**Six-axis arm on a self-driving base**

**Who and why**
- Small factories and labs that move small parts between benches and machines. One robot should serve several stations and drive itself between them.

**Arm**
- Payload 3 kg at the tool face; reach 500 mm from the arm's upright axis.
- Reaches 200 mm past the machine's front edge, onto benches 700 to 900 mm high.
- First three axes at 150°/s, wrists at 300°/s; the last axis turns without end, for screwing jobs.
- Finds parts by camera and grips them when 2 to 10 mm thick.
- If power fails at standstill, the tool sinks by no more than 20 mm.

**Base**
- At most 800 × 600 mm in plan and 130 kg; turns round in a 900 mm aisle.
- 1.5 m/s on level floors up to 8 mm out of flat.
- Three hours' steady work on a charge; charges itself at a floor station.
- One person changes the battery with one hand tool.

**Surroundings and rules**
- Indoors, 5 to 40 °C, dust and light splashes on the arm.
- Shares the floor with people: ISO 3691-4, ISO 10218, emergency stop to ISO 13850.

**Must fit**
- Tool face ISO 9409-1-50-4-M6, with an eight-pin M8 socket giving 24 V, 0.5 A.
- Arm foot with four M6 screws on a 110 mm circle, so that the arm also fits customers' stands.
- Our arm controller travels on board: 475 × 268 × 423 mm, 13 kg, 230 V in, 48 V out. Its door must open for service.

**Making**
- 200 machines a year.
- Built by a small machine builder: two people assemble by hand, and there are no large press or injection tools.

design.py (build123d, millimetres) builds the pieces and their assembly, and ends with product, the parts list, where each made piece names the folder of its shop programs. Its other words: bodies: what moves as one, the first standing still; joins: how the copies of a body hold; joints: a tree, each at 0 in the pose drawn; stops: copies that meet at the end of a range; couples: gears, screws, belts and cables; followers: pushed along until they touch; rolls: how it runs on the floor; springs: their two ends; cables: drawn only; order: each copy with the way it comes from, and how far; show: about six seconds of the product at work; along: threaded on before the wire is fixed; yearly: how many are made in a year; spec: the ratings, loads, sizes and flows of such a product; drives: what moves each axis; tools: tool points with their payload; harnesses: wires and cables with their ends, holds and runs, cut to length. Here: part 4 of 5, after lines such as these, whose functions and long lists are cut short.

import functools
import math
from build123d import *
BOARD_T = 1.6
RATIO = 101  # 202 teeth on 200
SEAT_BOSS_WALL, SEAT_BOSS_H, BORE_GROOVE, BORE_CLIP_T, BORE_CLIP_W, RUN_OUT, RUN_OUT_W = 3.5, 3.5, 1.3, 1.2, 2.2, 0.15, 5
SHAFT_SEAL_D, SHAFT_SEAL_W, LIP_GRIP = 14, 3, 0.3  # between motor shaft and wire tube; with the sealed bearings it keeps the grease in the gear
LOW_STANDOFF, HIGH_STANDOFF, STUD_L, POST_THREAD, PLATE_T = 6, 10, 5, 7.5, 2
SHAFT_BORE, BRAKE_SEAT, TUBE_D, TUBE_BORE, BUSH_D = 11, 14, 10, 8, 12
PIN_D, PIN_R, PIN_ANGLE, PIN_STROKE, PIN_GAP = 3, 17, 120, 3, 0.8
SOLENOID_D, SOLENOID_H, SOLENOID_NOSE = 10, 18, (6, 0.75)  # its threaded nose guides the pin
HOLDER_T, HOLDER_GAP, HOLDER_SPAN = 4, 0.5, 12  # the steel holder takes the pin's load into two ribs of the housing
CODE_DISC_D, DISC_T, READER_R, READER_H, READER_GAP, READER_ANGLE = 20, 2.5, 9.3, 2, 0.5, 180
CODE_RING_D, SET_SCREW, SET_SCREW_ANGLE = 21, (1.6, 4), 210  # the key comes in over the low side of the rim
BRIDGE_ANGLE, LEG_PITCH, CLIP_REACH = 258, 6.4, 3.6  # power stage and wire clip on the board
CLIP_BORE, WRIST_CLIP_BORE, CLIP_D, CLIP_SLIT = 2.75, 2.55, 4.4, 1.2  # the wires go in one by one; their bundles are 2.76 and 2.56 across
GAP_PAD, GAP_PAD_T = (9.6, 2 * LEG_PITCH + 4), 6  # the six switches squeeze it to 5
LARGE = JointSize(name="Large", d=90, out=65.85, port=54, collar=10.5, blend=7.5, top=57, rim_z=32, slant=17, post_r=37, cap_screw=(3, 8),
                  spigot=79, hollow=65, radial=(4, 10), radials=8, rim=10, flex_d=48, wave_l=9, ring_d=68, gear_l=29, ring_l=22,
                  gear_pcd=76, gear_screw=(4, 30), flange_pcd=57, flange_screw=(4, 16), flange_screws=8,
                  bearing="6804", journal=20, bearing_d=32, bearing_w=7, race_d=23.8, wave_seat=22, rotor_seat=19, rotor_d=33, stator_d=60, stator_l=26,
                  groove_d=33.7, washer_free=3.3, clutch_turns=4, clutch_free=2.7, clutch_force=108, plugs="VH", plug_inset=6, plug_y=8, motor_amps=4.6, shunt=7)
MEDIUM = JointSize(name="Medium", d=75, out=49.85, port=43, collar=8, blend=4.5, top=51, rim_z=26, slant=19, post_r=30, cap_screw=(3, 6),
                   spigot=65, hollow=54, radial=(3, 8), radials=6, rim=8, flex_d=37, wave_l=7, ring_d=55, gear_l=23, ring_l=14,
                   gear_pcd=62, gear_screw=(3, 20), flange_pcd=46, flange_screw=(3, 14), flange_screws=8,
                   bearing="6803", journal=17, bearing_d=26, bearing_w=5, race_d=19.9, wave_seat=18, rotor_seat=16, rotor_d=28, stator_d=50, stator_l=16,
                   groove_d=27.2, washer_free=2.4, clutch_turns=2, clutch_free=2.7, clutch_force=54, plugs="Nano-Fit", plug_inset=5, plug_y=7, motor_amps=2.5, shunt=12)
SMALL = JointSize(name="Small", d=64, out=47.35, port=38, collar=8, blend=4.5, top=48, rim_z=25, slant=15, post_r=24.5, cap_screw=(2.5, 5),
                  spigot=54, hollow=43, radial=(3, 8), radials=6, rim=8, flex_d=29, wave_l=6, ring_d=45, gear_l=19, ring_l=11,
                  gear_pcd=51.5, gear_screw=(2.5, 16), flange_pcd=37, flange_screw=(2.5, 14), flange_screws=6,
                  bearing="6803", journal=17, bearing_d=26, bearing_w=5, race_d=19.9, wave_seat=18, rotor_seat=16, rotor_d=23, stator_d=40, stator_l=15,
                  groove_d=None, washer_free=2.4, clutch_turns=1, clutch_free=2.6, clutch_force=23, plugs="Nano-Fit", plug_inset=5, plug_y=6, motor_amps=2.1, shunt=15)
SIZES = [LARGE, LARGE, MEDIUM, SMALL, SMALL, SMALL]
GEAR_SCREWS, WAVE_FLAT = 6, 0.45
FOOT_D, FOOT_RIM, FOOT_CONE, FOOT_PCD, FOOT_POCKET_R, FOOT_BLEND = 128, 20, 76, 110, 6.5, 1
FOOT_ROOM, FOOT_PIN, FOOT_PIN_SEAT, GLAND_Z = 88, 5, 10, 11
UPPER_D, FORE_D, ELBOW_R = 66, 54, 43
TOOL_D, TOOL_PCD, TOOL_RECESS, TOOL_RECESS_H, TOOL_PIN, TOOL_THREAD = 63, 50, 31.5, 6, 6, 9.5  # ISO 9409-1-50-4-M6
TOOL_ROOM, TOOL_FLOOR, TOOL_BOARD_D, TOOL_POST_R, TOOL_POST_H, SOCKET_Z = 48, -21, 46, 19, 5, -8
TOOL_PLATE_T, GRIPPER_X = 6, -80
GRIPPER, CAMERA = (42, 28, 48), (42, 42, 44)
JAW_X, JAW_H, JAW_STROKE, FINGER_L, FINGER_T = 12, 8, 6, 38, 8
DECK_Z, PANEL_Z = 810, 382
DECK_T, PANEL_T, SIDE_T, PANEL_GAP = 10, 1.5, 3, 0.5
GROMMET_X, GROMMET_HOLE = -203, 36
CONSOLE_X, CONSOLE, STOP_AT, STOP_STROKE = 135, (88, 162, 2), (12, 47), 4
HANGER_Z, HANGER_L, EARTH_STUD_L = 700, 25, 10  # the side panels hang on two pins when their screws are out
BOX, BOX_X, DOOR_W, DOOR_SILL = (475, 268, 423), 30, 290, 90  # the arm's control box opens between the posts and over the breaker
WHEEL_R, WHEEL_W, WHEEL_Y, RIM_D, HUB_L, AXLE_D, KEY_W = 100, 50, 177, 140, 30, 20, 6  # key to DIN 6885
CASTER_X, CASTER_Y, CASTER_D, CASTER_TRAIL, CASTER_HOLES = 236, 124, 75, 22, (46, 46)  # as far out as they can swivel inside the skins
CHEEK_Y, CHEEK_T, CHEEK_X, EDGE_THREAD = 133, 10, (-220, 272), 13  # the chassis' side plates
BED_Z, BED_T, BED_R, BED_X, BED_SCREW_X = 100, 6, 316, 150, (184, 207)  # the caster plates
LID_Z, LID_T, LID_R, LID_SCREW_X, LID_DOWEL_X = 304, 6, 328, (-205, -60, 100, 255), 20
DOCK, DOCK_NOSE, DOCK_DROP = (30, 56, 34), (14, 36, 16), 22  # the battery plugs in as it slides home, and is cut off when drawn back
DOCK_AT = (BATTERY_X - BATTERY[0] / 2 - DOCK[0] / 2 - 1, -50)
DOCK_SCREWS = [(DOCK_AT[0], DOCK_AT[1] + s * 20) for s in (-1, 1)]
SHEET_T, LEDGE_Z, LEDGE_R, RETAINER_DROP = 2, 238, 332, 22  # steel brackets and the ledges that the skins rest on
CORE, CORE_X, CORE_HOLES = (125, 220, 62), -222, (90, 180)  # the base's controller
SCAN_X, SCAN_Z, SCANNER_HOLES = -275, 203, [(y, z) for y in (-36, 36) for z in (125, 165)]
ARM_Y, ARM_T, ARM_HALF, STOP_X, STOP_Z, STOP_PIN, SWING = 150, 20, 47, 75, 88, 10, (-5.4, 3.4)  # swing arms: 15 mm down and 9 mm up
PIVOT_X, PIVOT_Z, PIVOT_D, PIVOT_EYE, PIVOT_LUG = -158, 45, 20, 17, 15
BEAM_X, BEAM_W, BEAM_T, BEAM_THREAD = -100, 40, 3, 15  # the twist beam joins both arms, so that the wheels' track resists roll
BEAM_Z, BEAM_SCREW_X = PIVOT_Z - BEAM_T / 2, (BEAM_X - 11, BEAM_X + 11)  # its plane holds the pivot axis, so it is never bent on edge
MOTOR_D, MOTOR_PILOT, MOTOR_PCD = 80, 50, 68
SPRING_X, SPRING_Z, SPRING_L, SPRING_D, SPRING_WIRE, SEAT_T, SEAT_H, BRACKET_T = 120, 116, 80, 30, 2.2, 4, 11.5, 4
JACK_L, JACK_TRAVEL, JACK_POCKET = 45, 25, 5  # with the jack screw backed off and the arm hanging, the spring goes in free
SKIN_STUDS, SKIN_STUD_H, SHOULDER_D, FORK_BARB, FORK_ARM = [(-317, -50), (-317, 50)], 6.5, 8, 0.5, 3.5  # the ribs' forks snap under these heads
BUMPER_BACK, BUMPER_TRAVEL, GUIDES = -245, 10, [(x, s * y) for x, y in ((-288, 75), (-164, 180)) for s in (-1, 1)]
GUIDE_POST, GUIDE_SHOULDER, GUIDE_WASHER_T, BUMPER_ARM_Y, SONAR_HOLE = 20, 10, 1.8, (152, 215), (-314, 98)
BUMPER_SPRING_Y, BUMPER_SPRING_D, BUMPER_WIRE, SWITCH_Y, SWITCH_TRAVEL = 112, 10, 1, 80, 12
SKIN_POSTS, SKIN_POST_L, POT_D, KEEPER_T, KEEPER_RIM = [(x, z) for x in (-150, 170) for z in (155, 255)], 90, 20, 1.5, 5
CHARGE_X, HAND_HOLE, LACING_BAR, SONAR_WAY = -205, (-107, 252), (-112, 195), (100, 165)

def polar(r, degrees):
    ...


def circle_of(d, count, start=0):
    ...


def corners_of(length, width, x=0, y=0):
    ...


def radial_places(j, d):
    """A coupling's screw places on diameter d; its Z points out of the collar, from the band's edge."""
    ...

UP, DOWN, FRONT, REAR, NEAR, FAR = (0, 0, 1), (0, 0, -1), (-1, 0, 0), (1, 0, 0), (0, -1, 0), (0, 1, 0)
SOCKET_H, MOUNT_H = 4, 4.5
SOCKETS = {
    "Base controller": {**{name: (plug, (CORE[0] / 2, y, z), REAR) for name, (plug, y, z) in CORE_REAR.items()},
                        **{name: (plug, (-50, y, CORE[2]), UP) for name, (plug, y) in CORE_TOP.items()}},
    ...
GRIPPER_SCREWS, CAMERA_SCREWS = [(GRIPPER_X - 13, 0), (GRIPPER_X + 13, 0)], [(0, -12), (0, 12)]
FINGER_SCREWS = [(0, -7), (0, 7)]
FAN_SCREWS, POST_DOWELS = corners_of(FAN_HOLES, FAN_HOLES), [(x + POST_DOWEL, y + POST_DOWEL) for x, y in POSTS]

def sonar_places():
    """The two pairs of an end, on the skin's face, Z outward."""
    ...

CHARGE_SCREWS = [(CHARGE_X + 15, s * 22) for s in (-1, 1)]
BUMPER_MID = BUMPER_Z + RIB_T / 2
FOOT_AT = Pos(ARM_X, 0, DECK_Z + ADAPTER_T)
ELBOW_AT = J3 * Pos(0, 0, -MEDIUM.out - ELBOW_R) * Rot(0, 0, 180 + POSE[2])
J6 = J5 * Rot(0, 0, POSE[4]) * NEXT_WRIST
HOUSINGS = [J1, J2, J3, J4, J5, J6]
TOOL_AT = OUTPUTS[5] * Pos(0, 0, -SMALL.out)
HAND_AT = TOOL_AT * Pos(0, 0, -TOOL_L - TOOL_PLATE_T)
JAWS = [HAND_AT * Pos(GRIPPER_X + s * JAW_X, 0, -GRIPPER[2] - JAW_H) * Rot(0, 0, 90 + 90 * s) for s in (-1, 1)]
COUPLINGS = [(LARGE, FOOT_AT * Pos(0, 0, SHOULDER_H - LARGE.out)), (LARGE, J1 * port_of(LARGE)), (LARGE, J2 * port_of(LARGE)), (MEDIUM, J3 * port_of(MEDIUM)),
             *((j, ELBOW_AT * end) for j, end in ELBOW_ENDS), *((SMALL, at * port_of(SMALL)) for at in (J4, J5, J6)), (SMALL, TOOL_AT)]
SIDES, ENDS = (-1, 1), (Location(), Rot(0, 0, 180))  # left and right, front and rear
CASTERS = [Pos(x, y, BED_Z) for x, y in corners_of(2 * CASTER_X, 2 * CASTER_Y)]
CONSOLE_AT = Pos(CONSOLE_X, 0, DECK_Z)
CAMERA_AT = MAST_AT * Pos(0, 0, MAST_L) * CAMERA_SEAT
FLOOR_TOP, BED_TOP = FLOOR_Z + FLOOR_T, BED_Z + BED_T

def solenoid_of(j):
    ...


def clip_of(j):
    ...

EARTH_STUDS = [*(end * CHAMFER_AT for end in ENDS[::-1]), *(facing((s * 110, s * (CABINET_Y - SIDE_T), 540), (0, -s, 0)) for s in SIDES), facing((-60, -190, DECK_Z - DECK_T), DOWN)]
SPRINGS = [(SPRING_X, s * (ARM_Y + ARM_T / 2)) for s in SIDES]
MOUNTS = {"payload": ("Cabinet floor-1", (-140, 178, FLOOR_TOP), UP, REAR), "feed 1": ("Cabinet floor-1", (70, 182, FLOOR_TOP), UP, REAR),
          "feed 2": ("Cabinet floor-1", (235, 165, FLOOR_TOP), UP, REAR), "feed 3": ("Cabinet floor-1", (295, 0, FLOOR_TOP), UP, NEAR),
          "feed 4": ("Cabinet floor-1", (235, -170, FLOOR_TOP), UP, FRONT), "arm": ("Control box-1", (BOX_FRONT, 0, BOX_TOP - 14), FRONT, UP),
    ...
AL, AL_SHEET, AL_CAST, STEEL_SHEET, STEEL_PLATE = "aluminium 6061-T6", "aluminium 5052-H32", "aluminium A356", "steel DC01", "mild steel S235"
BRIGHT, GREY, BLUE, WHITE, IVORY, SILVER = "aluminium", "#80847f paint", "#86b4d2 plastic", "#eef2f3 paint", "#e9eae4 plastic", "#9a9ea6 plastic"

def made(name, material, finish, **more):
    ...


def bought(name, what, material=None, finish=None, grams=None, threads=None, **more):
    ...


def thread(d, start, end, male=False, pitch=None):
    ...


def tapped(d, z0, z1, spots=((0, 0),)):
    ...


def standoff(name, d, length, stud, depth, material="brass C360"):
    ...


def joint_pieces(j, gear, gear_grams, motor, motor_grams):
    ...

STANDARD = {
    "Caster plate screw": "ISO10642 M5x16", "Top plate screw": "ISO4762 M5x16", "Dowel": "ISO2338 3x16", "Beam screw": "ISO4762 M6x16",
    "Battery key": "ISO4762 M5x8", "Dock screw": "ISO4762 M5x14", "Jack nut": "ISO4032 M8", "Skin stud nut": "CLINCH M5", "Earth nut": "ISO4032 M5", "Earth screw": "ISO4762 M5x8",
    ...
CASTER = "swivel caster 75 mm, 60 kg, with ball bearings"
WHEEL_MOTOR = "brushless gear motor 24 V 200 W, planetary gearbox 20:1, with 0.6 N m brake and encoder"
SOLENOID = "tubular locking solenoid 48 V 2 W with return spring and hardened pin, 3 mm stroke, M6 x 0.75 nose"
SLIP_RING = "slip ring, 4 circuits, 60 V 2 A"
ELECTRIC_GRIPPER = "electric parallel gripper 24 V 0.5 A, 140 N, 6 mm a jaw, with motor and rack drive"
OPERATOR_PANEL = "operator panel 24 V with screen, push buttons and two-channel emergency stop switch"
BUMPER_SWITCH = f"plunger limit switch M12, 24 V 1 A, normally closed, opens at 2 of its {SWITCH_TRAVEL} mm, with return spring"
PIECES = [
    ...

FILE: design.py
    *joint_pieces(MEDIUM, 14, (160, 195, 35), "0.4 N m and 3.5 A peak, 3400 rpm", (115, 32)),
    *joint_pieces(SMALL, 11, (100, 110, 15), "0.17 N m and 2.8 A peak, 6500 rpm", (65, 16)),
    *(bought(name, what) for name, what in STANDARD.items()),
    *(made(name, AL, BRIGHT) for name in ("Foot", "Upper arm tube", "Forearm tube", "Tool flange", "Tool plate", "Finger", "Adapter plate",
                                          "Centring boss", "Load rail", "Wheel hub", "Cabinet floor")),
    *(made(name, AL, "black paint") for name in ("Cheek", "Caster plate", "Top plate", "Cross bar", "Swing arm")),
    *(made(name, STEEL_SHEET, "black paint") for name in ("Battery tray", "Battery retainer", "Shelf", "Bulkhead")), made("Spring bracket", STEEL_PLATE, "black paint"),
    made("Camera bracket", STEEL_PLATE, "black paint"), made("Camera mast", "aluminium 6063-T6", BRIGHT),
    made("End panel", STEEL_SHEET, WHITE), *(made(name, AL_SHEET, WHITE) for name in ("Side panel", "Service panel")),
    *(made(name, "ABS", IVORY) for name in ("Bumper", "Front skin", "Rear skin", "Disc cover")),
    *(made(name, "ABS", SILVER) for name in ("Left skin", "Right skin")),
    *(made(name, "ABS", "black plastic") for name in ("Skin rib", "Bumper plate")),
    *(made(name, "spring steel", "zinc steel") for name in ("Wheel spring", "Bumper spring")),
    *(made(name, "FR4", "green plastic") for name in ("Fused drive board", "Tool board", "Light board")),
    made("Elbow bend", AL_CAST, GREY), made("Brake star", "stainless spring steel 301", "stainless steel"), made("Deck", AL, WHITE),
    made("Clutch washer", "phosphor bronze", "bronze"), made("Finger pad", "rubber NBR", "grey rubber"),
    made("Post", "aluminium 6063-T6", BRIGHT), made("Pivot sleeve", "stainless steel 303", "stainless steel"), made("Keeper", "free-cutting steel 11SMnPb30", "zinc steel"),
    made("Twist beam", "alloy steel 42CrMo4", "black paint"),
    made("Spring seat", "acetal (POM)", "black plastic"), made("Light ring", "acrylic", "#5a8cf0 plastic"),
    bought("Brake solenoid", SOLENOID, "mild steel S235", "zinc steel", 9, [thread(SOLENOID_NOSE[0], (0, 0, 0), (0, 0, -HOLDER_T), True, SOLENOID_NOSE[1])]),
    bought("Brake pin", SOLENOID, "steel C45", "steel", 2), bought("Clutch circlip", "circlip DIN 471 14 x 1", "spring steel", "blackened steel", flexible=True),
    bought("Tube mouth", "press-in wire bushing for an 8 mm bore", "PA6", "black plastic", 0.1),
    bought("Motor encoder disc", f"reflective code disc {CODE_DISC_D} mm on hub", AL, "chrome", 2),
    bought("Motor encoder reader", "reflective optical encoder head 3.3 V", "PC", "black plastic", 0.2),
    bought("Output encoder ring", "absolute magnetic encoder ring 21 mm on a set screw hub", "stainless steel 430", "blackened steel", 5,
           [thread(SET_SCREW[0], (CODE_RING_D / 2, 0, DISC_T / 2), (TUBE_D / 2, 0, DISC_T / 2))]),
    bought("Encoder set screw", "ISO4026 M%gx%g" % SET_SCREW),
    bought("Output encoder reader", "absolute magnetic encoder head 3.3 V", "PC", "black plastic", 0.2),
    bought("Thermal pad", f"soft thermal gap pad {GAP_PAD_T} mm, 6 W/mK, self-adhesive", "silicone", "grey rubber", 2.5),
    *(bought(name, f"miniature wire clip for a {d:.2f} mm bundle", "PA6", "white plastic", 0.1) for name, d in (("Wire clip", CLIP_BORE), ("Wrist wire clip", WRIST_CLIP_BORE))),
    made("Encoder hood", "PC", "black plastic"), bought("Shaft seal", f"lip seal G {TUBE_D} x {SHAFT_SEAL_D} x {SHAFT_SEAL_W}", "rubber NBR", "black rubber", 0.5),
    *(bought(f"{j.name} bearing circlip", f"lugless circlip {j.bearing_d} x {BORE_CLIP_T} for a DIN 472 groove", "spring steel", "blackened steel", flexible=True) for j in (LARGE, MEDIUM)),
    bought("Tube bush", "slit polymer clip bearing 10 mm, for 2 mm sheet", "acetal (POM)", "dark grey plastic", 0.3, flexible=True),
    bought("Slip ring case", SLIP_RING, "PC", "black plastic", 5), bought("Slip ring rotor", SLIP_RING, "PC", "brass", 4),
    bought("Tool socket", "M8 panel connector, 8 pins, with leads", "brass C360", "nickel", 5, [thread(8, (0, 0, 0), (0, 0, -6), True, 1)]),
    standoff("Tool board standoff", 2.5, TOOL_POST_H, STUD_L, 4),
    bought("Gripper", ELECTRIC_GRIPPER, AL, "#8b9096 paint", 170, tapped(4, 0, -8, [(x - GRIPPER_X, y) for x, y in GRIPPER_SCREWS])),
    bought("Gripper jaw", ELECTRIC_GRIPPER, "steel C45", "blackened steel", 20, tapped(3, 0, 7, FINGER_SCREWS)),
    bought("Camera", "vision sensor 24 V 4 W with lens, light and M12 socket", AL, "#c8502d paint", 150, tapped(4, 0, -8, CAMERA_SCREWS)),
    bought("Control box", "arm control box 230 V 350 W: computer, safety board, fused 48 V supply, braking resistor, 290 mm service door", STEEL_SHEET, "grey paint", 13000),
    bought("Inverter", "sine wave inverter 24 V to 230 V, 400 W, neutral earthed, with 2.5 A output fuse and 30 mA residual current breaker", AL, "#2a4d8f paint", 2300),
    bought("Breaker", "two-pole circuit breaker 20 A, 60 V DC", "PA6", "light grey plastic", 240),
    bought("DIN rail", "top hat rail 35 x 7.5, 72 long", STEEL_SHEET, "zinc steel"),
    bought("Fan", "fan 92 mm 24 V 2 W", "PBT-GF30", "black plastic", 100, tapped(4, 0, 25, FAN_SCREWS)),
    bought("Fan guard", "wire finger guard for a 92 mm fan", STEEL_PLATE, "chrome", 25), bought("Edge trim", "edge protection grommet strip for 6 mm plate", "rubber EPDM", "black rubber"),
    bought("Operator panel", OPERATOR_PANEL, AL, "#a8a5a0 paint", 350), bought("Operator screen", OPERATOR_PANEL, "glass", "#33383a plastic", 10),
    bought("Stop button", OPERATOR_PANEL, "PC", "#9c1c14 plastic", 12),
    bought("Aerial", "rod aerial 2.4 and 5 GHz, M10 stud, with lead", "PC", "black plastic", 20, [thread(10, (0, 0, 0), (0, 0, -DECK_T - 2), True)]),
    bought("Grommet", "cable grommet 36 x 10", "rubber EPDM", "black rubber", 8),
    bought("Lead grommet", "cable grommet 20 x 2", "rubber EPDM", "black rubber", 1), bought("Tie mount", "self-adhesive cable tie mount 19 x 19", "PA6", "white plastic", 1),
    bought("Cable strap", "cable tie 2.5 x 250", "PA6", "black plastic", 1),
    bought("Slot nut", "slot nut M4 for slot 8, with spring ball", "mild steel S235", "zinc steel", 7, tapped(4, 1.5, -4)),
    bought("End panel washer", "heavy washer DIN 7349 M5", "mild steel S235", "zinc steel"), bought("Side panel screw", "ISO10642 M4x10", finish=WHITE),
    bought("Deck screw", "ISO10642 M8x30", finish="zinc steel"),
    bought("Pivot washer", "wide washer ISO 7093 M10", "mild steel S235", "zinc steel"), bought("Hub washer", "shaft end washer 8.4 x 30 x 3", "mild steel S235", "zinc steel"),
    bought("Pivot bush", "flanged plain bearing 20 x 23 x 22.5", "sintered bronze", "bronze"),
    bought("Battery", "lithium iron phosphate battery 24 V 72 Ah with protection circuit, thermistor, 40 A fuse and two-pole blind-mate socket", "ABS", "dark grey plastic", 19000),
    bought("Battery dock", "blind-mate battery connector, two poles, 75 A, floating 3 mm each way, with leads", "PBT-GF30", "black plastic", 90,
           tapped(5, 0, -10, [(0, y - DOCK_AT[1]) for _, y in DOCK_SCREWS])),
    bought("Base controller", "navigation and drive controller 24 V with gyroscope, two motor drivers of 10 A (25 A for 2 s), stop relays and fused outlets", AL, "dark grey paint", 2800,
           tapped(5, 0, 10, corners_of(*CORE_HOLES))),
    bought("Laser scanner", "safety laser scanner 270 degrees 24 V 8 W", AL, "black paint", 1200,
           [thread(5, (CHEEK_X[0] - SCAN_X, y, z), (CHEEK_X[0] - SCAN_X - 10, y, z)) for y, z in SCANNER_HOLES]),
    bought("Charging contacts", "two-pole charging contact block 30 V 25 A", "PA6", "black plastic", 300, tapped(5, 0, -12, [(x - CHARGE_X, y) for x, y in CHARGE_SCREWS])),
    bought("Sonar pair", "ultrasonic range sensor 5 V, sender and receiver", "ABS", "black plastic", 12),
    bought("Bumper switch", BUMPER_SWITCH, "PA6", "black plastic", 20, [thread(12, (0, 0, 0), (0, 0, 12), True, 1)]),
    bought("Switch plunger", BUMPER_SWITCH, "stainless steel 303", "steel", 7),
    bought("Switch nut", "panel nut M12 x 1", "brass C360", "nickel", 2, [thread(12, (0, 0, 0), (0, 0, 3), pitch=1)]),
    standoff("Guide post", 6, GUIDE_POST, 6, 14, "free-cutting steel 11SMnPb30"), standoff("Skin post", 5, SKIN_POST_L, 9, 12, "free-cutting steel 11SMnPb30"),
    bought("Guide washer", f"polymer thrust washer 8.4 x 24 x {GUIDE_WASHER_T}", "acetal (POM)", "white plastic"),
    bought("Skin stud", f"low-head shoulder screw 8 x {SKIN_STUD_H}, M5", "stainless steel 303", "stainless steel", threads=[thread(5, (0, 0, 0), (0, 0, -5), True)]),
    bought("Jack screw", f"socket head screw M8 x {JACK_L}, fully threaded", "bolt steel 23MnB4", "zinc steel", threads=[thread(8, (0, 0, 0), (0, 0, -JACK_L), True)]),
    bought("Hanger pin", f"weld pin ISO 13918 UT 5 x {HANGER_L}, aluminium", AL_SHEET, BRIGHT),
    *(bought(f"{metal} earth stud", f"weld stud ISO 13918 PT M5 x {EARTH_STUD_L}, {metal.lower()}", material, finish, threads=[thread(5, (0, 0, 0), (0, 0, EARTH_STUD_L), True)])
      for metal, material, finish in (("Steel", STEEL_PLATE, "copper"), ("Aluminium", AL_SHEET, BRIGHT))),
    *(bought(name, f"serrated lock washer DIN 6798 A M{d}", "spring steel", "zinc steel") for name, d in (("Earth washer", 5), ("Foot washer", 6))),
    bought("Guide screw", f"shoulder screw ISO 7379 8 x {GUIDE_SHOULDER}, M6", "alloy steel 42CrMo4", "blackened steel", threads=[thread(6, (0, 0, 0), (0, 0, -11), True)]),
    bought("Pot magnet", "pot magnet 20 mm with M5 stud, 60 N", "mild steel S235", "nickel", 18, [thread(5, (0, 0, 0), (0, 0, -8), True)]),
    bought("Caster top", CASTER, "mild steel S235", "zinc steel", 150), bought("Caster fork", CASTER, "mild steel S235", "zinc steel", 150),
    bought("Caster wheel", CASTER, "PA6", "dark grey plastic", 130),
    bought("Wheel motor", WHEEL_MOTOR, AL, "black paint", 3300, tapped(6, 0, -13, circle_of(MOTOR_PCD, 4, 45))),
    bought("Wheel motor shaft", WHEEL_MOTOR, "alloy steel 42CrMo4", "steel", 250, tapped(8, WHEEL_Y - ARM_Y + HUB_L - 1, WHEEL_Y - ARM_Y + HUB_L - 20)),
    bought("Tyre", "foam-filled press-on tyre 200 x 50", "rubber NR", "dark grey rubber", 750)]


# ================================================================ bodies, joints and drives
def named(piece, *numbers):
    return [f"{piece}-{n}" for n in numbers]


def batch(piece, k, each):
    """The k-th set of a piece's copies, counted from 0."""
    return named(piece, *range(k * each + 1, (k + 1) * each + 1))


def several(k, part, each):
    """Joint k's copies of a piece that comes in three sizes."""
    return batch(f"{SIZES[k].name} {part}", SIZES[:k].count(SIZES[k]), each)


def own(k, part):
    """Joint k's copy of a piece: one in three sizes (lower case), or one that all joints share."""
    if (k, part) == (5, "drive board"):
        return "Fused drive board-1"
    return several(k, part, 1)[0] if part[0].islower() else f"{part}-{k + 1}"


def on_collar(c, part, each=1):
    j = COUPLINGS[c][0]
    return batch(f"{j.name} {part}", [size for size, _ in COUPLINGS[:c]].count(j), each)


def point(at, x=0, y=0, z=0):
    return [round(v, 3) for v in (at * Pos(x, y, z)).position]


def way(at, x=0, y=0, z=0):
    return [round(v, 7) for v in ((at * Pos(x, y, z)).position - at.position).normalized()]


def wire_clip(k):
    return f"Wire clip-{k + 1}" if k < 4 else f"Wrist wire clip-{k - 3}"


def bearing_circlip(k):
    return several(k, "bearing circlip", 1) if SIZES[k].groove_d else []


def housing_side(k):
    return [*(own(k, part) for part in ("housing", "cap", "cap gasket", "gear case", "stator", "drive board", "heat plate", "brake holder", "Brake solenoid",
                                        "Motor encoder reader", "Output encoder reader", "Encoder hood", "Thermal pad", "Tube bush")), wire_clip(k),
            several(k, "bearing outer ring", 2)[0], *bearing_circlip(k), *several(k, "gear screw", GEAR_SCREWS), *several(k, "holder screw", 2),
            *(name for part in ("cap screw", "board standoff", "cap standoff") for name in several(k, part, 3))]


def output_side(k):
    return [*(own(k, part) for part in ("output flange", "gear output", "output seal", "slide ring", "wire tube", "wave washer", "Output encoder ring", "Encoder set screw")),
            several(k, "bearing outer ring", 2)[1], *several(k, "flange screw", SIZES[k].flange_screws), *[own(k, "Tube mouth")] * (k < 5)]


def rotor_side(k):
    return [*(own(k, part) for part in ("motor shaft", "Shaft seal", "rotor", "wave generator", "Brake star", "clutch spring", "Clutch circlip", "Motor encoder disc")),
            *several(k, "bearing inner ring", 2), *batch("Clutch washer", k, 3)]


def collars(*numbers):
    return [name for c in numbers for name in on_collar(c, "band") + on_collar(c, "coupling screw", COUPLINGS[c][0].radials)]


AXES = ["base", "shoulder", "elbow", "wrist 1", "wrist 2", "wrist 3"]
LINKS = ["vehicle", "shoulder link", "upper arm", "forearm", "wrist 1 link", "wrist 2 link", "tool"]
CARRIERS = [LINKS[1], LINKS[2], *LINKS[2:6]]  # the link that each joint's housing belongs to
FLANKS, SIDE_PANELS, LEDGES = ["left", "right"], ["Side panel-1", "Service panel-1"], ["Shelf-1", "Battery retainer-1", "Battery tray-1"]
# N m rated and peak, degrees a second. Elbow and wrists are rated at their gears' highest average torque
RATINGS = {LARGE: (40, 56, 180), MEDIUM: (14, 28, 180), SMALL: (8.9, 12, 360)}

BODIES = {
    "vehicle": ["Cheek-1"],
    "shoulder link": housing_side(0) + output_side(1) + collars(1),
    "upper arm": housing_side(1) + housing_side(2) + collars(2, 3) + ["Upper arm tube-1"],
    "forearm": output_side(2) + housing_side(3) + collars(4, 5, 6) + ["Elbow bend-1", "Forearm tube-1"],
    "wrist 1 link": output_side(3) + housing_side(4) + collars(7),
    "wrist 2 link": output_side(4) + housing_side(5) + collars(8) + ["Slip ring case-1"],
    "tool": output_side(5) + collars(9) + ["Slip ring rotor-1", "Tool flange-1", "Tool socket-1", "Tool board-1", "Tool plate-1", "Tool pin-1", "Centring boss-1", "Gripper-1"]
    + batch("Tool board standoff", 0, 2) + batch("Tool board screw", 0, 2) + batch("Tool plate screw", 0, 4) + batch("Hand screw", 0, 2),
    "bumper": ["Bumper-1", "Bumper plate-1", "Sonar pair-1", "Sonar pair-2"],
    "stop button": ["Stop button-1"]}
JOINTS, COUPLES, DRIVES, JOINS, STOPS, COIL_SPRINGS, FOLLOWERS = [], [], [], [], [], [], []


def joint(name, kind, on, moves, at, axis, **more):
    JOINTS.append({"name": name, "type": kind, "on": on, "moves": moves, "at": list(at), "axis": list(axis), **more})


def join(how, first, *others):
    JOINS.extend([other, first, how] for other in others)


for k, (axis, j, at) in enumerate(zip(AXES, SIZES, HOUSINGS)):
    BODIES[f"{axis} rotor"], BODIES[f"{axis} brake pin"] = rotor_side(k), [own(k, "Brake pin")]
    joint(axis, "hinge", LINKS[k], LINKS[k + 1], point(at), way(at, z=1), **({"range": [-360, 360]} if k < 5 else {}))
    joint(f"{axis} rotor", "hinge", CARRIERS[k], f"{axis} rotor", point(at), way(at, z=1))
    joint(f"{axis} brake", "slide", CARRIERS[k], f"{axis} brake pin", point(at, *polar(PIN_R, PIN_ANGLE), j.board), way(at, z=-1), range=[0, PIN_STROKE])
    COUPLES.append({"follows": f"{axis} rotor", "drive": axis, "ratio": -RATIO if k < 2 else RATIO, "between": [own(k, "wave generator"), own(k, "gear output")], "unit": True})
    DRIVES.append({"joint": axis, "by": [own(k, "stator"), own(k, "rotor")], **dict(zip(("rated", "peak", "speed"), RATINGS[j])), "brake": True})
    DRIVES.append({"joint": f"{axis} brake", "by": [own(k, "Brake solenoid"), own(k, "Brake pin")], "rated": 1, "peak": 3, "speed": 150})
    inner, outer = several(k, "bearing inner ring", 2), several(k, "bearing outer ring", 2)
    join("glue", own(k, "housing"), own(k, "stator"))  # epoxy
    join("glue", own(k, "motor shaft"), own(k, "rotor"), own(k, "Motor encoder disc"))
    join("glue", own(k, "output flange"), own(k, "wire tube"))  # retaining compound
    join("glue", own(k, "drive board"), wire_clip(k), own(k, "Encoder hood"))  # the hood on a mandrel through the board's hole
    join("glue", own(k, "heat plate"), own(k, "Thermal pad"))
    join("press", own(k, "motor shaft"), *inner, own(k, "Shaft seal"))
    join("press", own(k, "housing"), outer[0])
    join("snap", own(k, "housing"), *bearing_circlip(k))
    join("snap", own(k, "heat plate"), own(k, "Tube bush"))
    join("snap", own(k, "motor shaft"), own(k, "Clutch circlip"))
    join("press", own(k, "wire tube"), own(k, "Tube mouth") if k < 5 else "Slip ring rotor-1")
    join("solder", own(k, "drive board"), own(k, "Motor encoder reader"), own(k, "Output encoder reader"))

for k, (flank, s) in enumerate(zip(FLANKS, SIDES)):
    arm, wheel, jaw, plunger, n = f"{flank} swing arm", f"{flank} wheel", f"{flank} jaw", f"{flank} plunger", k + 1
    BODIES[arm] = [f"{piece}-{n}" for piece in ("Swing arm", "Pivot bush", "Wheel motor", "Spring seat", "Seat screw")] + batch("Wheel motor screw", k, 4) + batch("Beam screw", k, 2)
    BODIES[wheel] = [f"{piece}-{n}" for piece in ("Wheel hub", "Tyre", "Wheel motor shaft", "Hub washer", "Hub screw")]
    BODIES[jaw], BODIES[plunger] = [f"Gripper jaw-{n}", f"Finger-{n}", f"Finger pad-{n}", *batch("Finger screw", k, 2)], [f"Switch plunger-{n}"]
    joint(arm, "hinge", "vehicle", arm, (PIVOT_X, s * ARM_Y, PIVOT_Z), NEAR, range=list(SWING), holds_by="load")  # below 0 the wheel drops into a dip
    joint(wheel, "hinge", arm, wheel, (0, s * WHEEL_Y, WHEEL_R), NEAR)
    joint(jaw, "slide", "tool", jaw, point(JAWS[k]), way(HAND_AT, x=-s), range=[0, JAW_STROKE])
    joint(plunger, "slide", "vehicle", plunger, (CHEEK_X[0], s * SWITCH_Y, BUMPER_MID), REAR, range=[0, SWITCH_TRAVEL])
    STOPS += [{"joint": arm, "at": angle, "between": [f"Swing arm-{n}", f"Stop pin-{n}"]} for angle in SWING]
    FOLLOWERS.append({"joint": plunger, "between": [f"Switch plunger-{n}", "Bumper plate-1"], "toward": -1})
    DRIVES.append({"joint": wheel, "by": [f"Wheel motor-{n}", f"Wheel motor shaft-{n}"], "rated": 10, "peak": 25, "speed": 1030, "brake": True})
    COIL_SPRINGS += [{"copy": f"Wheel spring-{n}", "from": ["vehicle", [*SPRINGS[k], SPRING_Z + SPRING_L]], "to": [arm, [*SPRINGS[k], SPRING_Z]]},
                     {"copy": f"Bumper spring-{n}", "from": ["vehicle", [CHEEK_X[0], s * BUMPER_SPRING_Y, BUMPER_MID]], "to": ["bumper", [BUMPER_BACK, s * BUMPER_SPRING_Y, BUMPER_MID]]}]
    join("press", f"Swing arm-{n}", f"Pivot bush-{n}")
    join("press", f"Cheek-{n}", f"Stop pin-{n}", *batch("Dowel", k, 3), f"Dowel-{n + 6}")
    join("weld", f"End panel-{n}", f"Steel earth stud-{n}")
    join("weld", SIDE_PANELS[k], f"Aluminium earth stud-{n}", *batch("Hanger pin", k, 2))
    join("press", f"Wheel hub-{n}", f"Tyre-{n}")
    join("press", f"End panel-{n}", *batch("End panel nut", k, 4))
    join("glue", f"{flank.title()} skin-1", *batch("Keeper", k, 4))
    join("glue", f"Light ring-{n}", f"Disc cover-{n}")
    join("glue", f"Finger-{n}", f"Finger pad-{n}")

for n, at in enumerate(CASTERS, 1):
    BODIES[f"caster {n} fork"], BODIES[f"caster {n} wheel"] = [f"Caster fork-{n}"], [f"Caster wheel-{n}"]
    joint(f"caster {n} swivel", "hinge", "vehicle", f"caster {n} fork", point(at, z=-8), UP)
    joint(f"caster {n} wheel", "hinge", f"caster {n} fork", f"caster {n} wheel", point(at, CASTER_TRAIL, 0, CASTER_D / 2 - BED_Z), NEAR)

BODIES["left swing arm"].append("Twist beam-1")
COIL_SPRINGS.append({"copy": "Twist beam-1", "from": ["left swing arm", [BEAM_X, SPRINGS[0][1], BEAM_Z + BEAM_T]], "to": ["right swing arm", [BEAM_X, SPRINGS[1][1], BEAM_Z + BEAM_T]]})
joint("bumper", "slide", "vehicle", "bumper", (BUMPER_BACK, 0, BUMPER_MID), REAR, range=[0, BUMPER_TRAVEL])
joint("stop button", "slide", "vehicle", "stop button", point(CONSOLE_AT, *STOP_AT), DOWN, range=[0, STOP_STROKE], holds_by=["Stop button-1", "Operator panel-1"])
COUPLES.append({"follows": "right jaw", "drive": "left jaw", "ratio": 1, "between": ["Gripper jaw-2", "Gripper jaw-1"], "unit": True})
DRIVES.append({"joint": "left jaw", "by": ["Gripper-1", "Gripper jaw-1"], "rated": 70, "peak": 140, "speed": 30})
join("glue", own(5, "heat plate"), "Slip ring case-1")
join("glue", "Bumper-1", "Bumper plate-1", "Sonar pair-1", "Sonar pair-2")
join("glue", "Front skin-1", "Skin rib-1")
join("glue", "Rear skin-1", "Skin rib-2", "Skin rib-3", "Sonar pair-3", "Sonar pair-4")
for k, ledge in enumerate(LEDGES[:2]):
    join("press", ledge, *batch("Skin stud nut", k, 2))
    join("snap", f"Skin rib-{k + 1}", *batch("Skin stud", k, 2))
for k, ledge in enumerate(LEDGES):
    join("glue", f"Skin rib-{k + 1}", *batch("Rib magnet", k, 3))
    join("magnet", ledge, *batch("Rib magnet", k, 3))
for n in range(1, 9):
    join("magnet", f"Keeper-{n}", f"Pot magnet-{n}")
join("press", "Shelf-1", *batch("Bracket nut", 0, 4))
join("press", "Bulkhead-1", *batch("Bracket nut", 1, 4), *batch("Spring stud", 0, 2))
join("press", "Cabinet floor-1", *batch("Dowel", 2, 4))
join("weld", "Deck-1", "Aluminium earth stud-3")
join("press", "Adapter plate-1", *batch("Foot pin", 0, 2))
join("press", "Tool plate-1", "Tool pin-1", "Centring boss-1")
join("glue", "Operator panel-1", "Operator screen-1")  # as bought
for n, (carrier, *_) in enumerate(MOUNTS.values(), 1):
    join("glue", carrier, f"Tie mount-{n}")
join("tie", "Camera mast-1", "Cable strap-1", "Cable strap-2")
join("snap", "DIN rail-1", "Breaker-1")


# ================================================================ order of assembly
def put(what, side=None, travel=60, **more):
    step = {"put": [what] if isinstance(what, str) else list(what), **more}
    return {**step, "from": list(side), "travel": travel} if side else step


def group(name, *steps):
    return {"group": name, "steps": list(steps)}


def both_flanks(piece, each, first=0, travel=60):
    return [put(batch(piece, first + k, each), (0, s, 0), travel) for k, s in enumerate(SIDES)]


def mounts_on(*carriers):
    return [put(f"Tie mount-{n}", out, 8) for n, (carrier, _, out, _) in enumerate(MOUNTS.values(), 1) if carrier in carriers]


def module_steps(k):
    """One joint, built on the bench: bearings, shaft, gear and flange from the front, nearly all else from the rear."""
    front, rear, axis = way(HOUSINGS[k], z=-1), way(HOUSINGS[k], z=1), AXES[k]
    bearings = list(zip(several(k, "bearing inner ring", 2), several(k, "bearing outer ring", 2)))
    mouth, washers = own(k, "Tube mouth") if k < 5 else ["Slip ring case-1", "Slip ring rotor-1"], batch("Clutch washer", k, 3)
    clutch = [washers[0], own(k, "clutch spring"), washers[1], own(k, "Brake star"), washers[2], own(k, "Clutch circlip")]
    return [group(f"{axis} flange", put(own(k, "output flange")), put(own(k, "wire tube"), front, 120), put(own(k, "wave washer"), rear, 120),
                  put(own(k, "output seal"), rear, 120)),
            group(f"{axis} brake", put(own(k, "brake holder")), put([own(k, "Brake solenoid"), own(k, "Brake pin")], rear)),
            group(f"{axis} board", put(own(k, "drive board")),
                  put([own(k, "Output encoder reader"), wire_clip(k)], rear), put(own(k, "Motor encoder reader"), front), put(own(k, "Encoder hood"), front)),
            group(f"{axis} plate", put(own(k, "heat plate")), put(own(k, "Tube bush"), rear), put(own(k, "Thermal pad"), front)),
            group(f"{axis} module", put(own(k, "housing")), put(own(k, "stator"), rear, 80), put(bearings[0], front),
                  *(put(name, front) for name in bearing_circlip(k)), put(own(k, "motor shaft"), front, 100), put(own(k, "Shaft seal"), front),
                  put([own(k, part) for part in ("gear case", "gear output", "wave generator")], front), put(several(k, "gear screw", GEAR_SCREWS), front),
                  put(bearings[1], front),  # by a sleeve on its inner ring, with the shaft's far end on the anvil
                  put(f"@{axis} flange", front, 120), put(several(k, "flange screw", SIZES[k].flange_screws), front),
                  *(put(name, rear, 80) for name in (own(k, "rotor"), *clutch, own(k, "Motor encoder disc"))),
                  put(f"@{axis} brake", rear), put(several(k, "holder screw", 2), rear),
                  put(f"@{axis} board", rear), put(several(k, "board standoff", 3), rear), put(own(k, "Output encoder ring"), rear),
                  put(own(k, "Encoder set screw"), way(HOUSINGS[k], *polar(1, SET_SCREW_ANGLE)), 10),
                  put(f"@{axis} plate", rear), put(several(k, "cap standoff", 3), rear), put(mouth, rear), put(own(k, "slide ring"), front))]


def coupling_steps(c, what, sign=1):
    """A spigot goes into collar c (or the collar over it), radial screws lock it, and the rubber band is stretched over their heads."""
    j, at = COUPLINGS[c]
    screws = zip(on_collar(c, "coupling screw", j.radials), radial_places(j, j.collar_d))
    return [put(what, way(at, z=sign), 40), *(put(name, way(at * place, z=1), 15) for name, place in screws), put(on_collar(c, "band"), in_place="opened")]


def cap_steps(k):
    rear = way(HOUSINGS[k], z=1)
    return [put(own(k, "cap gasket"), rear, 45), put(own(k, "cap"), rear, 45), put(several(k, "cap screw", 3), rear, 20)]


def caster_steps(k, plate):
    return [put(plate, (FRONT, DOWN)[k], 90), put(batch("Caster plate screw", k, 4), DOWN),
            *(put([f"Caster {part}-{n}" for part in ("top", "fork", "wheel")], DOWN) for n in (2 * k + 1, 2 * k + 2)), put(batch("Caster screw", k, 8), DOWN, 12)]


def drive_steps(k):
    n, out, inward, flank = k + 1, (0, SIDES[k], 0), (0, -SIDES[k], 0), FLANKS[k]
    return [group(f"{flank} drive", put(f"Swing arm-{n}"), put(f"Pivot bush-{n}", inward), put([f"Wheel motor-{n}", f"Wheel motor shaft-{n}"], inward, 80),
                  put(batch("Wheel motor screw", k, 4), out), put(f"Spring seat-{n}", UP), put(f"Seat screw-{n}", UP)),
            group(f"{flank} spring bracket", put(f"Jack screw-{n}"), put(f"Jack nut-{n}", DOWN), put(f"Spring bracket-{n}", DOWN, 90)),
            group(f"{flank} road wheel", put(f"Wheel hub-{n}"), put(f"Tyre-{n}", out)),
            put(f"Stop pin-{n}", out), put(f"Pivot sleeve-{n}", out), put(f"@{flank} drive", out, 200), put(f"Pivot washer-{n}", out), put(f"Pivot bolt-{n}", out),
            put(f"Pivot nut-{n}", inward, 20), put(f"Wheel spring-{n}", UP, 120), put(f"Spring seat-{n + 2}", UP, 130),
            put(f"@{flank} spring bracket", UP, 130), put(batch("Spring bracket screw", k, 2), out),
            put(f"@{flank} road wheel", out), put(f"Hub washer-{n}", out), put(f"Hub screw-{n}", out)]


def flank_steps(k):
    n, out, inward, flank = k + 1, (0, SIDES[k], 0), (0, -SIDES[k], 0), FLANKS[k]
    return [put(batch("Skin post", k, 4), out), put(batch("Pot magnet", k, 4), out),
            group(f"{flank} flank", put(f"{flank.title()} skin-1"), put(batch("Keeper", k, 4), inward), put(f"Light board-{n}", out),
                  put(batch("Light board screw", k, 3), out), put(batch("Light board nut", k, 3), inward),
                  put(f"Light ring-{n}", out), put(batch("Light ring screw", k, 3), inward), *mounts_on(f"{flank.title()} skin-1")),
            put(f"@{flank} flank", out), put(f"Disc cover-{n}", out)]


def earth_steps(n, stud):
    """A stud is welded on; a toothed washer and a nut clamp the strap's lug."""
    return [put(name, way(EARTH_STUDS[n - 1], z=1), 15) for name in (stud, f"Earth washer-{n}", f"Earth nut-{n}")]


def stud_steps(k):
    return [put(batch("Skin stud nut", k, 2), DOWN, 10), put(batch("Skin stud", k, 2), UP, 15)]


def end_panel_steps(k):
    out, inward = (SIDES[k], 0, 0), (-SIDES[k], 0, 0)
    return [group(f"cabinet end {k + 1}", put(f"End panel-{k + 1}"), put(batch("End panel nut", k, 4), out, 8), *earth_steps(k + 1, f"Steel earth stud-{k + 1}")),
            put(f"@cabinet end {k + 1}", out, 160),
            put(batch("End panel washer", k, 4), inward, 10), put(batch("End panel screw", k, 4), inward, 40)]


ORDER = [
    group("front plate", put("Caster plate-1"), put("Charging contacts-1", DOWN), put(batch("Contact screw", 0, 2), UP)),
    group("scanner", put("Bulkhead-1"), put(batch("Bracket nut", 2, 2), FAR, 10), put(batch("Bracket nut", 3, 2), NEAR, 10), put(batch("Spring stud", 0, 2), REAR),
          put("Laser scanner-1", FRONT), put(batch("Scanner screw", 0, 4), REAR), *(put([f"Bumper switch-{n}", f"Switch plunger-{n}"], REAR) for n in (1, 2)),
          put(batch("Switch nut", 0, 2), FRONT), put(batch("Lead grommet", 0, 2), FRONT)),
    group("controller", put("Shelf-1"), put(batch("Bracket nut", 0, 2), FAR, 10), put(batch("Bracket nut", 1, 2), NEAR, 10),
          put("Base controller-1", UP), put(batch("Controller screw", 0, 4), DOWN), *stud_steps(0)),
    group("right cheek", put("Cheek-2"), put(batch("Dowel", 1, 3), NEAR)), put("Cheek-1"), put(batch("Dowel", 0, 3), FAR),
    put(batch("Cross bar", 0, 3), FAR), put(batch("Cross bar screw", 0, 3), NEAR), put("@right cheek", FAR), put(batch("Cross bar screw", 1, 3), FAR), put(named("Dowel", 7, 8), UP),
    *mounts_on("Cheek-1", "Cheek-2", "Cross bar-3"), group("tray", put("Battery tray-1"), put("Battery key-1", UP), *mounts_on("Battery tray-1")),
    *caster_steps(0, "@front plate"), group("rear plate", put("Caster plate-2"), *mounts_on("Caster plate-2")), *caster_steps(1, "@rear plate"),
    *drive_steps(0), *drive_steps(1), put("Twist beam-1", DOWN, 30), put(batch("Beam screw", 0, 4), DOWN, 30), put("@tray", UP, 160), put(batch("Tray screw", 0, 4), UP),
    put("@scanner", FRONT, 150), *both_flanks("Bracket screw", 2, 2), put(batch("Guide post", 0, 4), UP), put(batch("Guide washer", 0, 4), UP),

    group("bumper", put("Bumper-1"), put("Bumper plate-1", REAR, 170), *(put(f"Sonar pair-{k + 1}", way(at, z=-1), 20) for k, at in enumerate(sonar_places()))),
    put(batch("Bumper spring", 0, 2), FRONT, 20), put("@bumper", FRONT, 190), put(batch("Guide washer", 1, 4), UP), put(batch("Guide screw", 0, 4), UP),
    put("@controller", UP, 80), *both_flanks("Bracket screw", 2),
    group("top", put("Top plate-1"), put("Edge trim-1", UP), put("Battery dock-1", DOWN), put(batch("Dock screw", 0, 2), UP)),
    put("@top", UP), put(batch("Top plate screw", 0, 8), UP),
    put(batch("Load rail", 0, 2), UP, 80), put(batch("Rail screw", 0, 4), UP),
    group("cabinet frame", put("Cabinet floor-1"), put("Edge trim-2", UP), put(batch("Dowel", 2, 4), UP), put(batch("Post", 0, 4), UP), put(batch("Floor screw", 1, 4), DOWN),
          put(named("Slot nut", 1, 3, 5, 7), UP, 400), put(named("Slot nut", 2, 4, 6, 8), UP, 100),
          put("DIN rail-1", UP), put(named("Equipment screw", 3, 4), UP), put("Breaker-1", UP), *mounts_on("Cabinet floor-1")),
    put("@cabinet frame", UP, 80), put(batch("Floor screw", 0, 4), UP),
    put("Inverter-1", UP, 460), put(named("Equipment screw", 1, 2), UP), put("Control box-1", UP, 460), put(batch("Control box screw", 0, 4), UP),
    *mounts_on("Control box-1"), *end_panel_steps(0), *end_panel_steps(1), put(batch("Earth washer", 1, 5), UP, 15), put(batch("Earth screw", 0, 5), UP, 15),
    group("deck", put("Deck-1"), put(["Operator panel-1", "Operator screen-1", "Stop button-1"], UP), put(batch("Operator panel screw", 0, 4), UP),
          put("Camera mast-1", UP), put("Mast screw-1", DOWN), put("Camera bracket-1", UP), put("Mast screw-2", UP),
          put("Camera-1", way(CAMERA_AT, z=-1)), put(batch("Camera screw", 0, 2), way(CAMERA_AT, z=1)),
          put(batch("Aerial", 0, 2), UP), put("Grommet-1", UP), put("Adapter plate-1", UP), put(batch("Adapter screw", 0, 6), UP), put(batch("Foot pin", 0, 2), UP),
          *earth_steps(5, "Aluminium earth stud-3")),
    put("@deck", UP), put(batch("Deck screw", 0, 4), UP),
    group("foot", put("Foot-1"), put("Gland-1", FRONT)), put("@foot", UP), put(batch("Foot washer", 0, 4), UP, 100), put(batch("Foot screw", 0, 4), UP, 100),
    *(step for k in range(6) for step in module_steps(k)),
    group("tool flange", put("Tool flange-1"), put(batch("Tool board standoff", 0, 2), way(TOOL_AT, z=1)),
          put("Tool board-1", way(TOOL_AT, z=1)), put(batch("Tool board screw", 0, 2), way(TOOL_AT, z=1)), put("Tool socket-1", way(TOOL_AT, x=-1))),
    *coupling_steps(0, "@base module"), *coupling_steps(1, "@shoulder module"), *coupling_steps(2, "Upper arm tube-1"), *coupling_steps(3, "@elbow module", -1),
    *coupling_steps(4, "Elbow bend-1", -1), *coupling_steps(5, "Forearm tube-1"), *coupling_steps(6, "@wrist 1 module", -1),
    *coupling_steps(7, "@wrist 2 module", -1), *coupling_steps(8, "@wrist 3 module", -1), *coupling_steps(9, "@tool flange", -1),
    *(step for k in range(6) for step in cap_steps(k)),
    *(group(f"finger {n}", put(f"Finger-{n}"), put(f"Finger pad-{n}", way(jaw, x=1))) for n, jaw in enumerate(JAWS, 1)),
    group("hand", put("Tool plate-1"), put(["Tool pin-1", "Centring boss-1"], way(HAND_AT, z=1)),
          put(["Gripper-1", "Gripper jaw-1", "Gripper jaw-2"], way(HAND_AT, z=-1)), put(batch("Hand screw", 0, 2), way(HAND_AT, z=1)),

          *(put(f"@finger {n}", way(HAND_AT, z=-1)) for n in (1, 2)), put(batch("Finger screw", 0, 4), way(HAND_AT, z=-1))),
    put("@hand", way(HAND_AT, z=-1), 20), put(batch("Tool plate screw", 0, 4), way(HAND_AT, z=-1), 30), put(batch("Cable strap", 0, 2), in_place="tied"),
    group("service panel", put("Service panel-1"), put("Fan-1", NEAR), put(batch("Fan screw", 0, 4), FAR), put("Fan guard-1", NEAR), put(batch("Fan screw", 1, 4), NEAR),
          put(batch("Hanger pin", 1, 2), NEAR), *earth_steps(4, "Aluminium earth stud-2")),
    group("side panel", put("Side panel-1"), put(batch("Hanger pin", 0, 2), FAR), *earth_steps(3, "Aluminium earth stud-1")),
    put("@side panel", NEAR), put("@service panel", FAR), *both_flanks("Side panel screw", 4),
    group("front skin", put("Skin rib-1"), put(batch("Rib magnet", 0, 3), DOWN), put("Front skin-1", FRONT, 130)), put("@front skin", FRONT, 130),
    group("retainer", put("Battery retainer-1"), *stud_steps(1)), put("Battery-1", REAR, 420), put("@retainer", REAR), put(batch("Retainer screw", 0, 2), REAR),
    group("rear skin", put("Rear skin-1"), put(named("Skin rib", 2, 3), FRONT, 130), put(named("Rib magnet", *range(4, 10)), DOWN, 10), *mounts_on("Rear skin-1"),
          *(put(f"Sonar pair-{k + 3}", way(ENDS[1] * at, z=-1), 20) for k, at in enumerate(sonar_places()))),
    put("@rear skin", REAR, 130), *flank_steps(0), *flank_steps(1)]


# ================================================================ wiring but for the camera's cable
BUS_NETS, TOOL_NETS = ["+48V", "GND", "A", "B"], ["AI2", "AI3", "DI1", "DI0", "+24V", "DO1", "DO0", "GND"]
WRIST_NETS = ["+48V", "GND", "A", "+48V", "GND", "B"]  # the wrists' plugs have two pins a pole
COLOURS = ["white", "brown", "green", "yellow", "grey", "pink", "blue", "red"]  # DIN 47100
UNITS_AT = {"Base controller": Pos(CORE_X, 0, LEDGE_Z), "Control box": Pos(BOX_X, 0, FLOOR_TOP), "Laser scanner": Pos(SCAN_X, 0, 0), "Operator panel": CONSOLE_AT}
# Free lengths of each harness, from hold to hold
LENGTHS = {"Arm cable": [235, 135, 28], "Base link": [255], "Shoulder link": [30, 205], "Upper arm link": [32, 230, 28], "Forearm link": [360, 30],
           "Wrist link 1": [148, 30], "Wrist link 2": [148, 30], "Base motor": [52], "Shoulder motor": [52], "Elbow motor": [53],
           "Wrist 1 motor": [57], "Wrist 2 motor": [57], "Wrist 3 motor": [57], "Slip ring feed": [16], "Slip ring tail": [125],
           "Tool socket leads": [21], "Gripper lead": [83], "Battery lead": [100], "Scanner lead": [90, 110], "Charging lead": [85, 155],
           "Left wheel motor": [89, 136], "Left wheel encoder": [90, 136], "Left bumper switch": [165], "Left front sonar": [90, 285],
           "Left rear sonar": [90, 145, 190, 215, 275], "Left light": [125, 165, 230], "Right wheel motor": [89, 136], "Right wheel encoder": [90, 136],
           "Right bumper switch": [165], "Right front sonar": [90, 285], "Right rear sonar": [90, 145, 190, 215, 275], "Right light": [125, 165, 230],
           "Payload supply": [215, 58], "Inverter feed": [68, 180, 200, 210, 105], "Mains lead": [130, 155], "Earth strap": [110], "Network lead": [175],
           "Stop loop": [230], "Operator lead": [325, 295, 200], "Left aerial": [320, 295, 250], "Right aerial": [320, 295, 250], "Fan lead": [235],
           "Left sonar tail": [44, 33], "Right sonar tail": [44, 33],
           "Left light tail": [95, 45], "Right light tail": [95, 45], "Deck strap": [130], "Front panel strap": [80], "Rear panel strap": [80],
           "Side panel strap": [260], "Service panel strap": [260], **{f"{axis.capitalize()} brake": [24] for axis in AXES}}
HARNESSES = []


def end(on, by, at, out, row=FAR, **more):
    return {"on": on, "by": by, "at": list(at), "out": list(out), "row": list(row), **more}


def plug(unit, name, **more):
    kind, at, out = SOCKETS[unit][name]
    return end(f"{unit}-1", kind, point(UNITS_AT[unit], *(Vector(at) + Vector(out) * SOCKET_H)), out, **more)


def core(name):
    return plug("Base controller", name, keyed="coloured latch")


def tie(mount, d):
    _, at, out, run = MOUNTS[mount]
    return {"tie": f"Tie mount-{list(MOUNTS).index(mount) + 1}", "at": list(Vector(at) + Vector(out) * (MOUNT_H + d / 2 + 0.2)), "along": run}


def harness(name, after, first, *way_on, cover=None, **conductors):
    """One run from end a to end b, past holds (dicts) and points."""
    *between, last = way_on
    lengths, holds = iter(LENGTHS.get(name, [0] * 9)), {}
    run = ["a", next(lengths)]
    for item in between:
        if isinstance(item, dict):
            holds[f"hold {len(holds) + 1}"] = item
            run += [f"hold {len(holds)}", next(lengths)]
        else:
            run.append(list(item))
    HARNESSES.append({"name": name, "after": after, "ends": {"a": first, "b": last}, "holds": holds,
                      "runs": [{"via": [*run, "b"], **({"cover": cover} if cover else {})}], **conductors})


def wires(nets, size, colours, amps):
    return [[net, f"a.{n}", f"b.{n}", f"{size} {colour}", a] for n, (net, colour, a) in enumerate(zip(nets, colours.split(), amps), 1)]


def cable(kind, nets, amps, colours=COLOURS, **more):
    return [{"kind": kind, "from": "a", "to": "b", "cores": [[net, str(n), str(n), colour, a] for n, (net, colour, a) in enumerate(zip(nets, colours, amps), 1)], **more}]


def bus(size, amps):
    return wires(BUS_NETS, f"{size} PTFE flex", "red black white blue", (amps, amps, 0.05, 0.05))


def wrist_bus(amps):
    """Two fine wires a pole carry 5.3 A, and bear 3950 degrees of twist a metre: a whole turn on the 93 mm that lie along a wrist's axis."""
    return wires(WRIST_NETS, "AWG26 PTFE flex", "red black white red black blue", (amps / 2, amps / 2, 0.05) * 2)


def direct_current(size, amps):
    return wires(("+24V", "GND"), f"{size} mm2 silicone", "red black", (amps, amps))


def on_board(k, ref):
    return {"board": own(k, "drive board"), "ref": ref, "out": way(HOUSINGS[k], z=1), "keyed": "like bus plugs carry the same nets"}


def down_tube(k):
    """From joint k's board over the heat plate and down its hollow shaft."""
    j, at = SIZES[k], HOUSINGS[k]
    return [{**on_board(k, "J2"), "fitted_in_place": True}, point(at, 0, (j.post_r - 3) / 2, j.top - 5), point(at, z=j.plate), point(at, z=j.dish)]


def out_of_port(k):
    """From joint k's board down past its edge and out through the port."""
    j, at = SIZES[k], HOUSINGS[k]
    clip = {"by": wire_clip(k), "at": point(at * clip_of(j), CLIP_REACH, 0, BOARD_T / 2), "along": way(at, z=1)}
    return [on_board(k, "J1"), point(at, j.notch_x, j.plug_y, j.top - 9), clip, point(at, j.port)]


# The arm: one bus from joint to joint, and each motor's leads
ARM_AMPS = 5  # what reaches the arm of 300 W at the control box's inlet
BRANCH_AMPS, BRANCH_FUSE = 0.4, 0.75  # the tool's share, and its fuse on the last drive board
harness("Arm cable", "@base module", plug("Control box", "arm", after="Control box screw-1"), tie("arm", 6.2), (GROMMET_X, 0, DECK_Z),
        {"by": "Gland-1", "at": point(FOOT_AT, -FOOT_D / 2 - 8, 0, GLAND_Z), "along": REAR},
        {"by": "strip", "at": point(FOOT_AT, -FOOT_ROOM / 2, 0, GLAND_Z), "along": REAR},
        cables=cable("4x0.5 screened cable", BUS_NETS, (ARM_AMPS, ARM_AMPS, 0.05, 0.05), "red black white blue".split(), d=6.2))
HARNESSES[0]["ends"]["c"], *BASE_WAY = down_tube(0)
HARNESSES[0]["runs"].append({"via": ["b", LENGTHS["Base link"][0], *BASE_WAY[::-1], "c"], "cover": "twisted"})
HARNESSES[0]["wires"] = [[net, start.replace("a", "c"), *rest] for net, start, *rest in bus("AWG22", ARM_AMPS)]
harness("Shoulder link", "@shoulder module", *out_of_port(0), *down_tube(1)[::-1], cover="twisted", wires=bus("AWG22", ARM_AMPS))
harness("Upper arm link", "@elbow module", *out_of_port(1), *out_of_port(2)[::-1], cover="twisted", wires=bus("AWG22", ARM_AMPS))
harness("Forearm link", "@wrist 1 module", *down_tube(2), point(ELBOW_AT, ELBOW_R), *out_of_port(3)[::-1], cover="twisted",
        wires=[[net, start, f"b.{WRIST_NETS.index(net) + 1}", *rest] for net, start, _, *rest in bus("AWG22", ARM_AMPS)])
for k, amps in ((3, 4.2), (4, 2.3)):  # 1.9 A for each wrist beyond, and 0.4 A for the tool
    straight_on = point(HOUSINGS[k + 1], SMALL.bore / 2)  # it stays on the axis until it is inside the next housing
    *plugged, _ = out_of_port(k + 1)
    harness(f"Wrist link {k - 2}", f"@{AXES[k + 1]} module", *down_tube(k), straight_on, *plugged[::-1], cover="twisted", wires=wrist_bus(amps))
for k, (j, at) in enumerate(zip(SIZES, HOUSINGS)):
    x, y = polar(j.stator_d / 2 - 2, -12)
    harness(f"{AXES[k].capitalize()} motor", own(k, "drive board"), end(own(k, "stator"), "lead", point(at, x, y, j.sleeve_top + 1.2), way(at, x, y), way(at, -y, x), pitch=1.3),
            *(point(at, j.notch_x + 2.5, -j.plug_y, z) for z in (j.sleeve_top + 4, j.board)), point(at, j.notch_x, -j.plug_y, j.top - 10), on_board(k, "J3"),
            wires=wires("UVW", "AWG24 PTFE" if j is SMALL else "AWG22 PTFE", "yellow green blue", [j.motor_amps] * 3))
    coil = at * solenoid_of(j)
    harness(f"{AXES[k].capitalize()} brake", f"@{AXES[k]} board", end(own(k, "Brake solenoid"), "lead", point(coil, z=SOLENOID_H), way(coil, z=1), way(coil, x=1), pitch=1.2),
            point(at, *polar(PIN_R + 4, PIN_ANGLE), j.top - 7), on_board(k, "J4"), wires=wires(("+48V", "BRAKE"), "AWG28 PTFE", "red black", (0.05, 0.05)))
harness("Slip ring feed", "Slip ring case-1", end("Slip ring case-1", "lead", point(J6, 0, 10, SMALL.plate + PLATE_T + 7.5), way(J6, y=1), way(J6, x=1), pitch=1),
        on_board(5, "J2"), wires=[["+48V>+48V_TOOL" if net == "+48V" else net, *rest] for net, *rest in bus("AWG26", BRANCH_AMPS)])
harness("Slip ring tail", "@wrist 3 module", end("Slip ring rotor-1", "lead", point(J6, z=SMALL.plate + PLATE_T - 5), way(J6, z=-1), way(TOOL_AT, y=1), pitch=1),
        point(J6, z=SMALL.dish), point(TOOL_AT, 0, 10, -4), point(TOOL_AT, 12, 11, -3), {"board": "Tool board-1", "ref": "J1", "out": way(TOOL_AT, z=1), "fitted_in_place": True},
        wires=bus("AWG28", BRANCH_AMPS))
TOOL_AMPS = [0.5 if net in ("+24V", "GND") else 0.01 for net in TOOL_NETS]
harness("Tool socket leads", "Tool socket-1", end("Tool socket-1", "lead", point(TOOL_AT, 6 - TOOL_D / 2, 0, SOCKET_Z), way(TOOL_AT, x=1), way(TOOL_AT, y=1), pitch=0.8),
        {"board": "Tool board-1", "ref": "J2", "fitted_in_place": True}, wires=wires(TOOL_NETS, "AWG28 PTFE", " ".join(COLOURS), TOOL_AMPS))
harness("Gripper lead", "Tool plate screw-1",
        end("Tool socket-1", "M8 8", point(TOOL_AT, -TOOL_D / 2 - 8, 0, SOCKET_Z), way(TOOL_AT, x=-1), way(TOOL_AT, z=1), exit=way(TOOL_AT, y=1)),
        end("Gripper-1", "lead", point(HAND_AT, GRIPPER_X, GRIPPER[1] / 2, -12), way(HAND_AT, y=1), way(HAND_AT, x=1)), cables=cable("8x0.14 cable", TOOL_NETS, TOOL_AMPS, d=4.5))

# The base
harness("Battery lead", "@top", core("battery"), end("Battery dock-1", "lead", (DOCK_AT[0] - 3, DOCK_AT[1] + DOCK[1] / 2, LID_Z - DOCK_DROP), FAR, REAR, pitch=9),
        wires=direct_current(10, 40))
harness("Scanner lead", "Bracket screw-4", core("scanner"), tie("scanner", 5.4), plug("Laser scanner", "lead"),
        cables=cable("8x0.14 screened cable", ["OSSD1", "+24V", "OSSD2", "TX+", "TX-", "RX+", "GND", "RX-"], [0.05, 0.4, 0.05, 0.02, 0.02, 0.02, 0.4, 0.02]))
harness("Charging lead", "Bracket screw-4", core("charge"), tie("charge", 7), end("Charging contacts-1", "lead", (CHARGE_X + 45, 0, BED_Z - 20), REAR, pitch=8),
        wires=wires(("+24V", "GND"), "AWG12 silicone", "red black", (18, 18)))
LIGHT_WIRES = wires(("+24V", "GND"), "AWG26", "red black", (0.1, 0.1))
SONAR_LEAD = cable("4x0.14 cable", ["+5V", "GND", "PING", "ECHO"], [0.05] * 4, d=3.6)
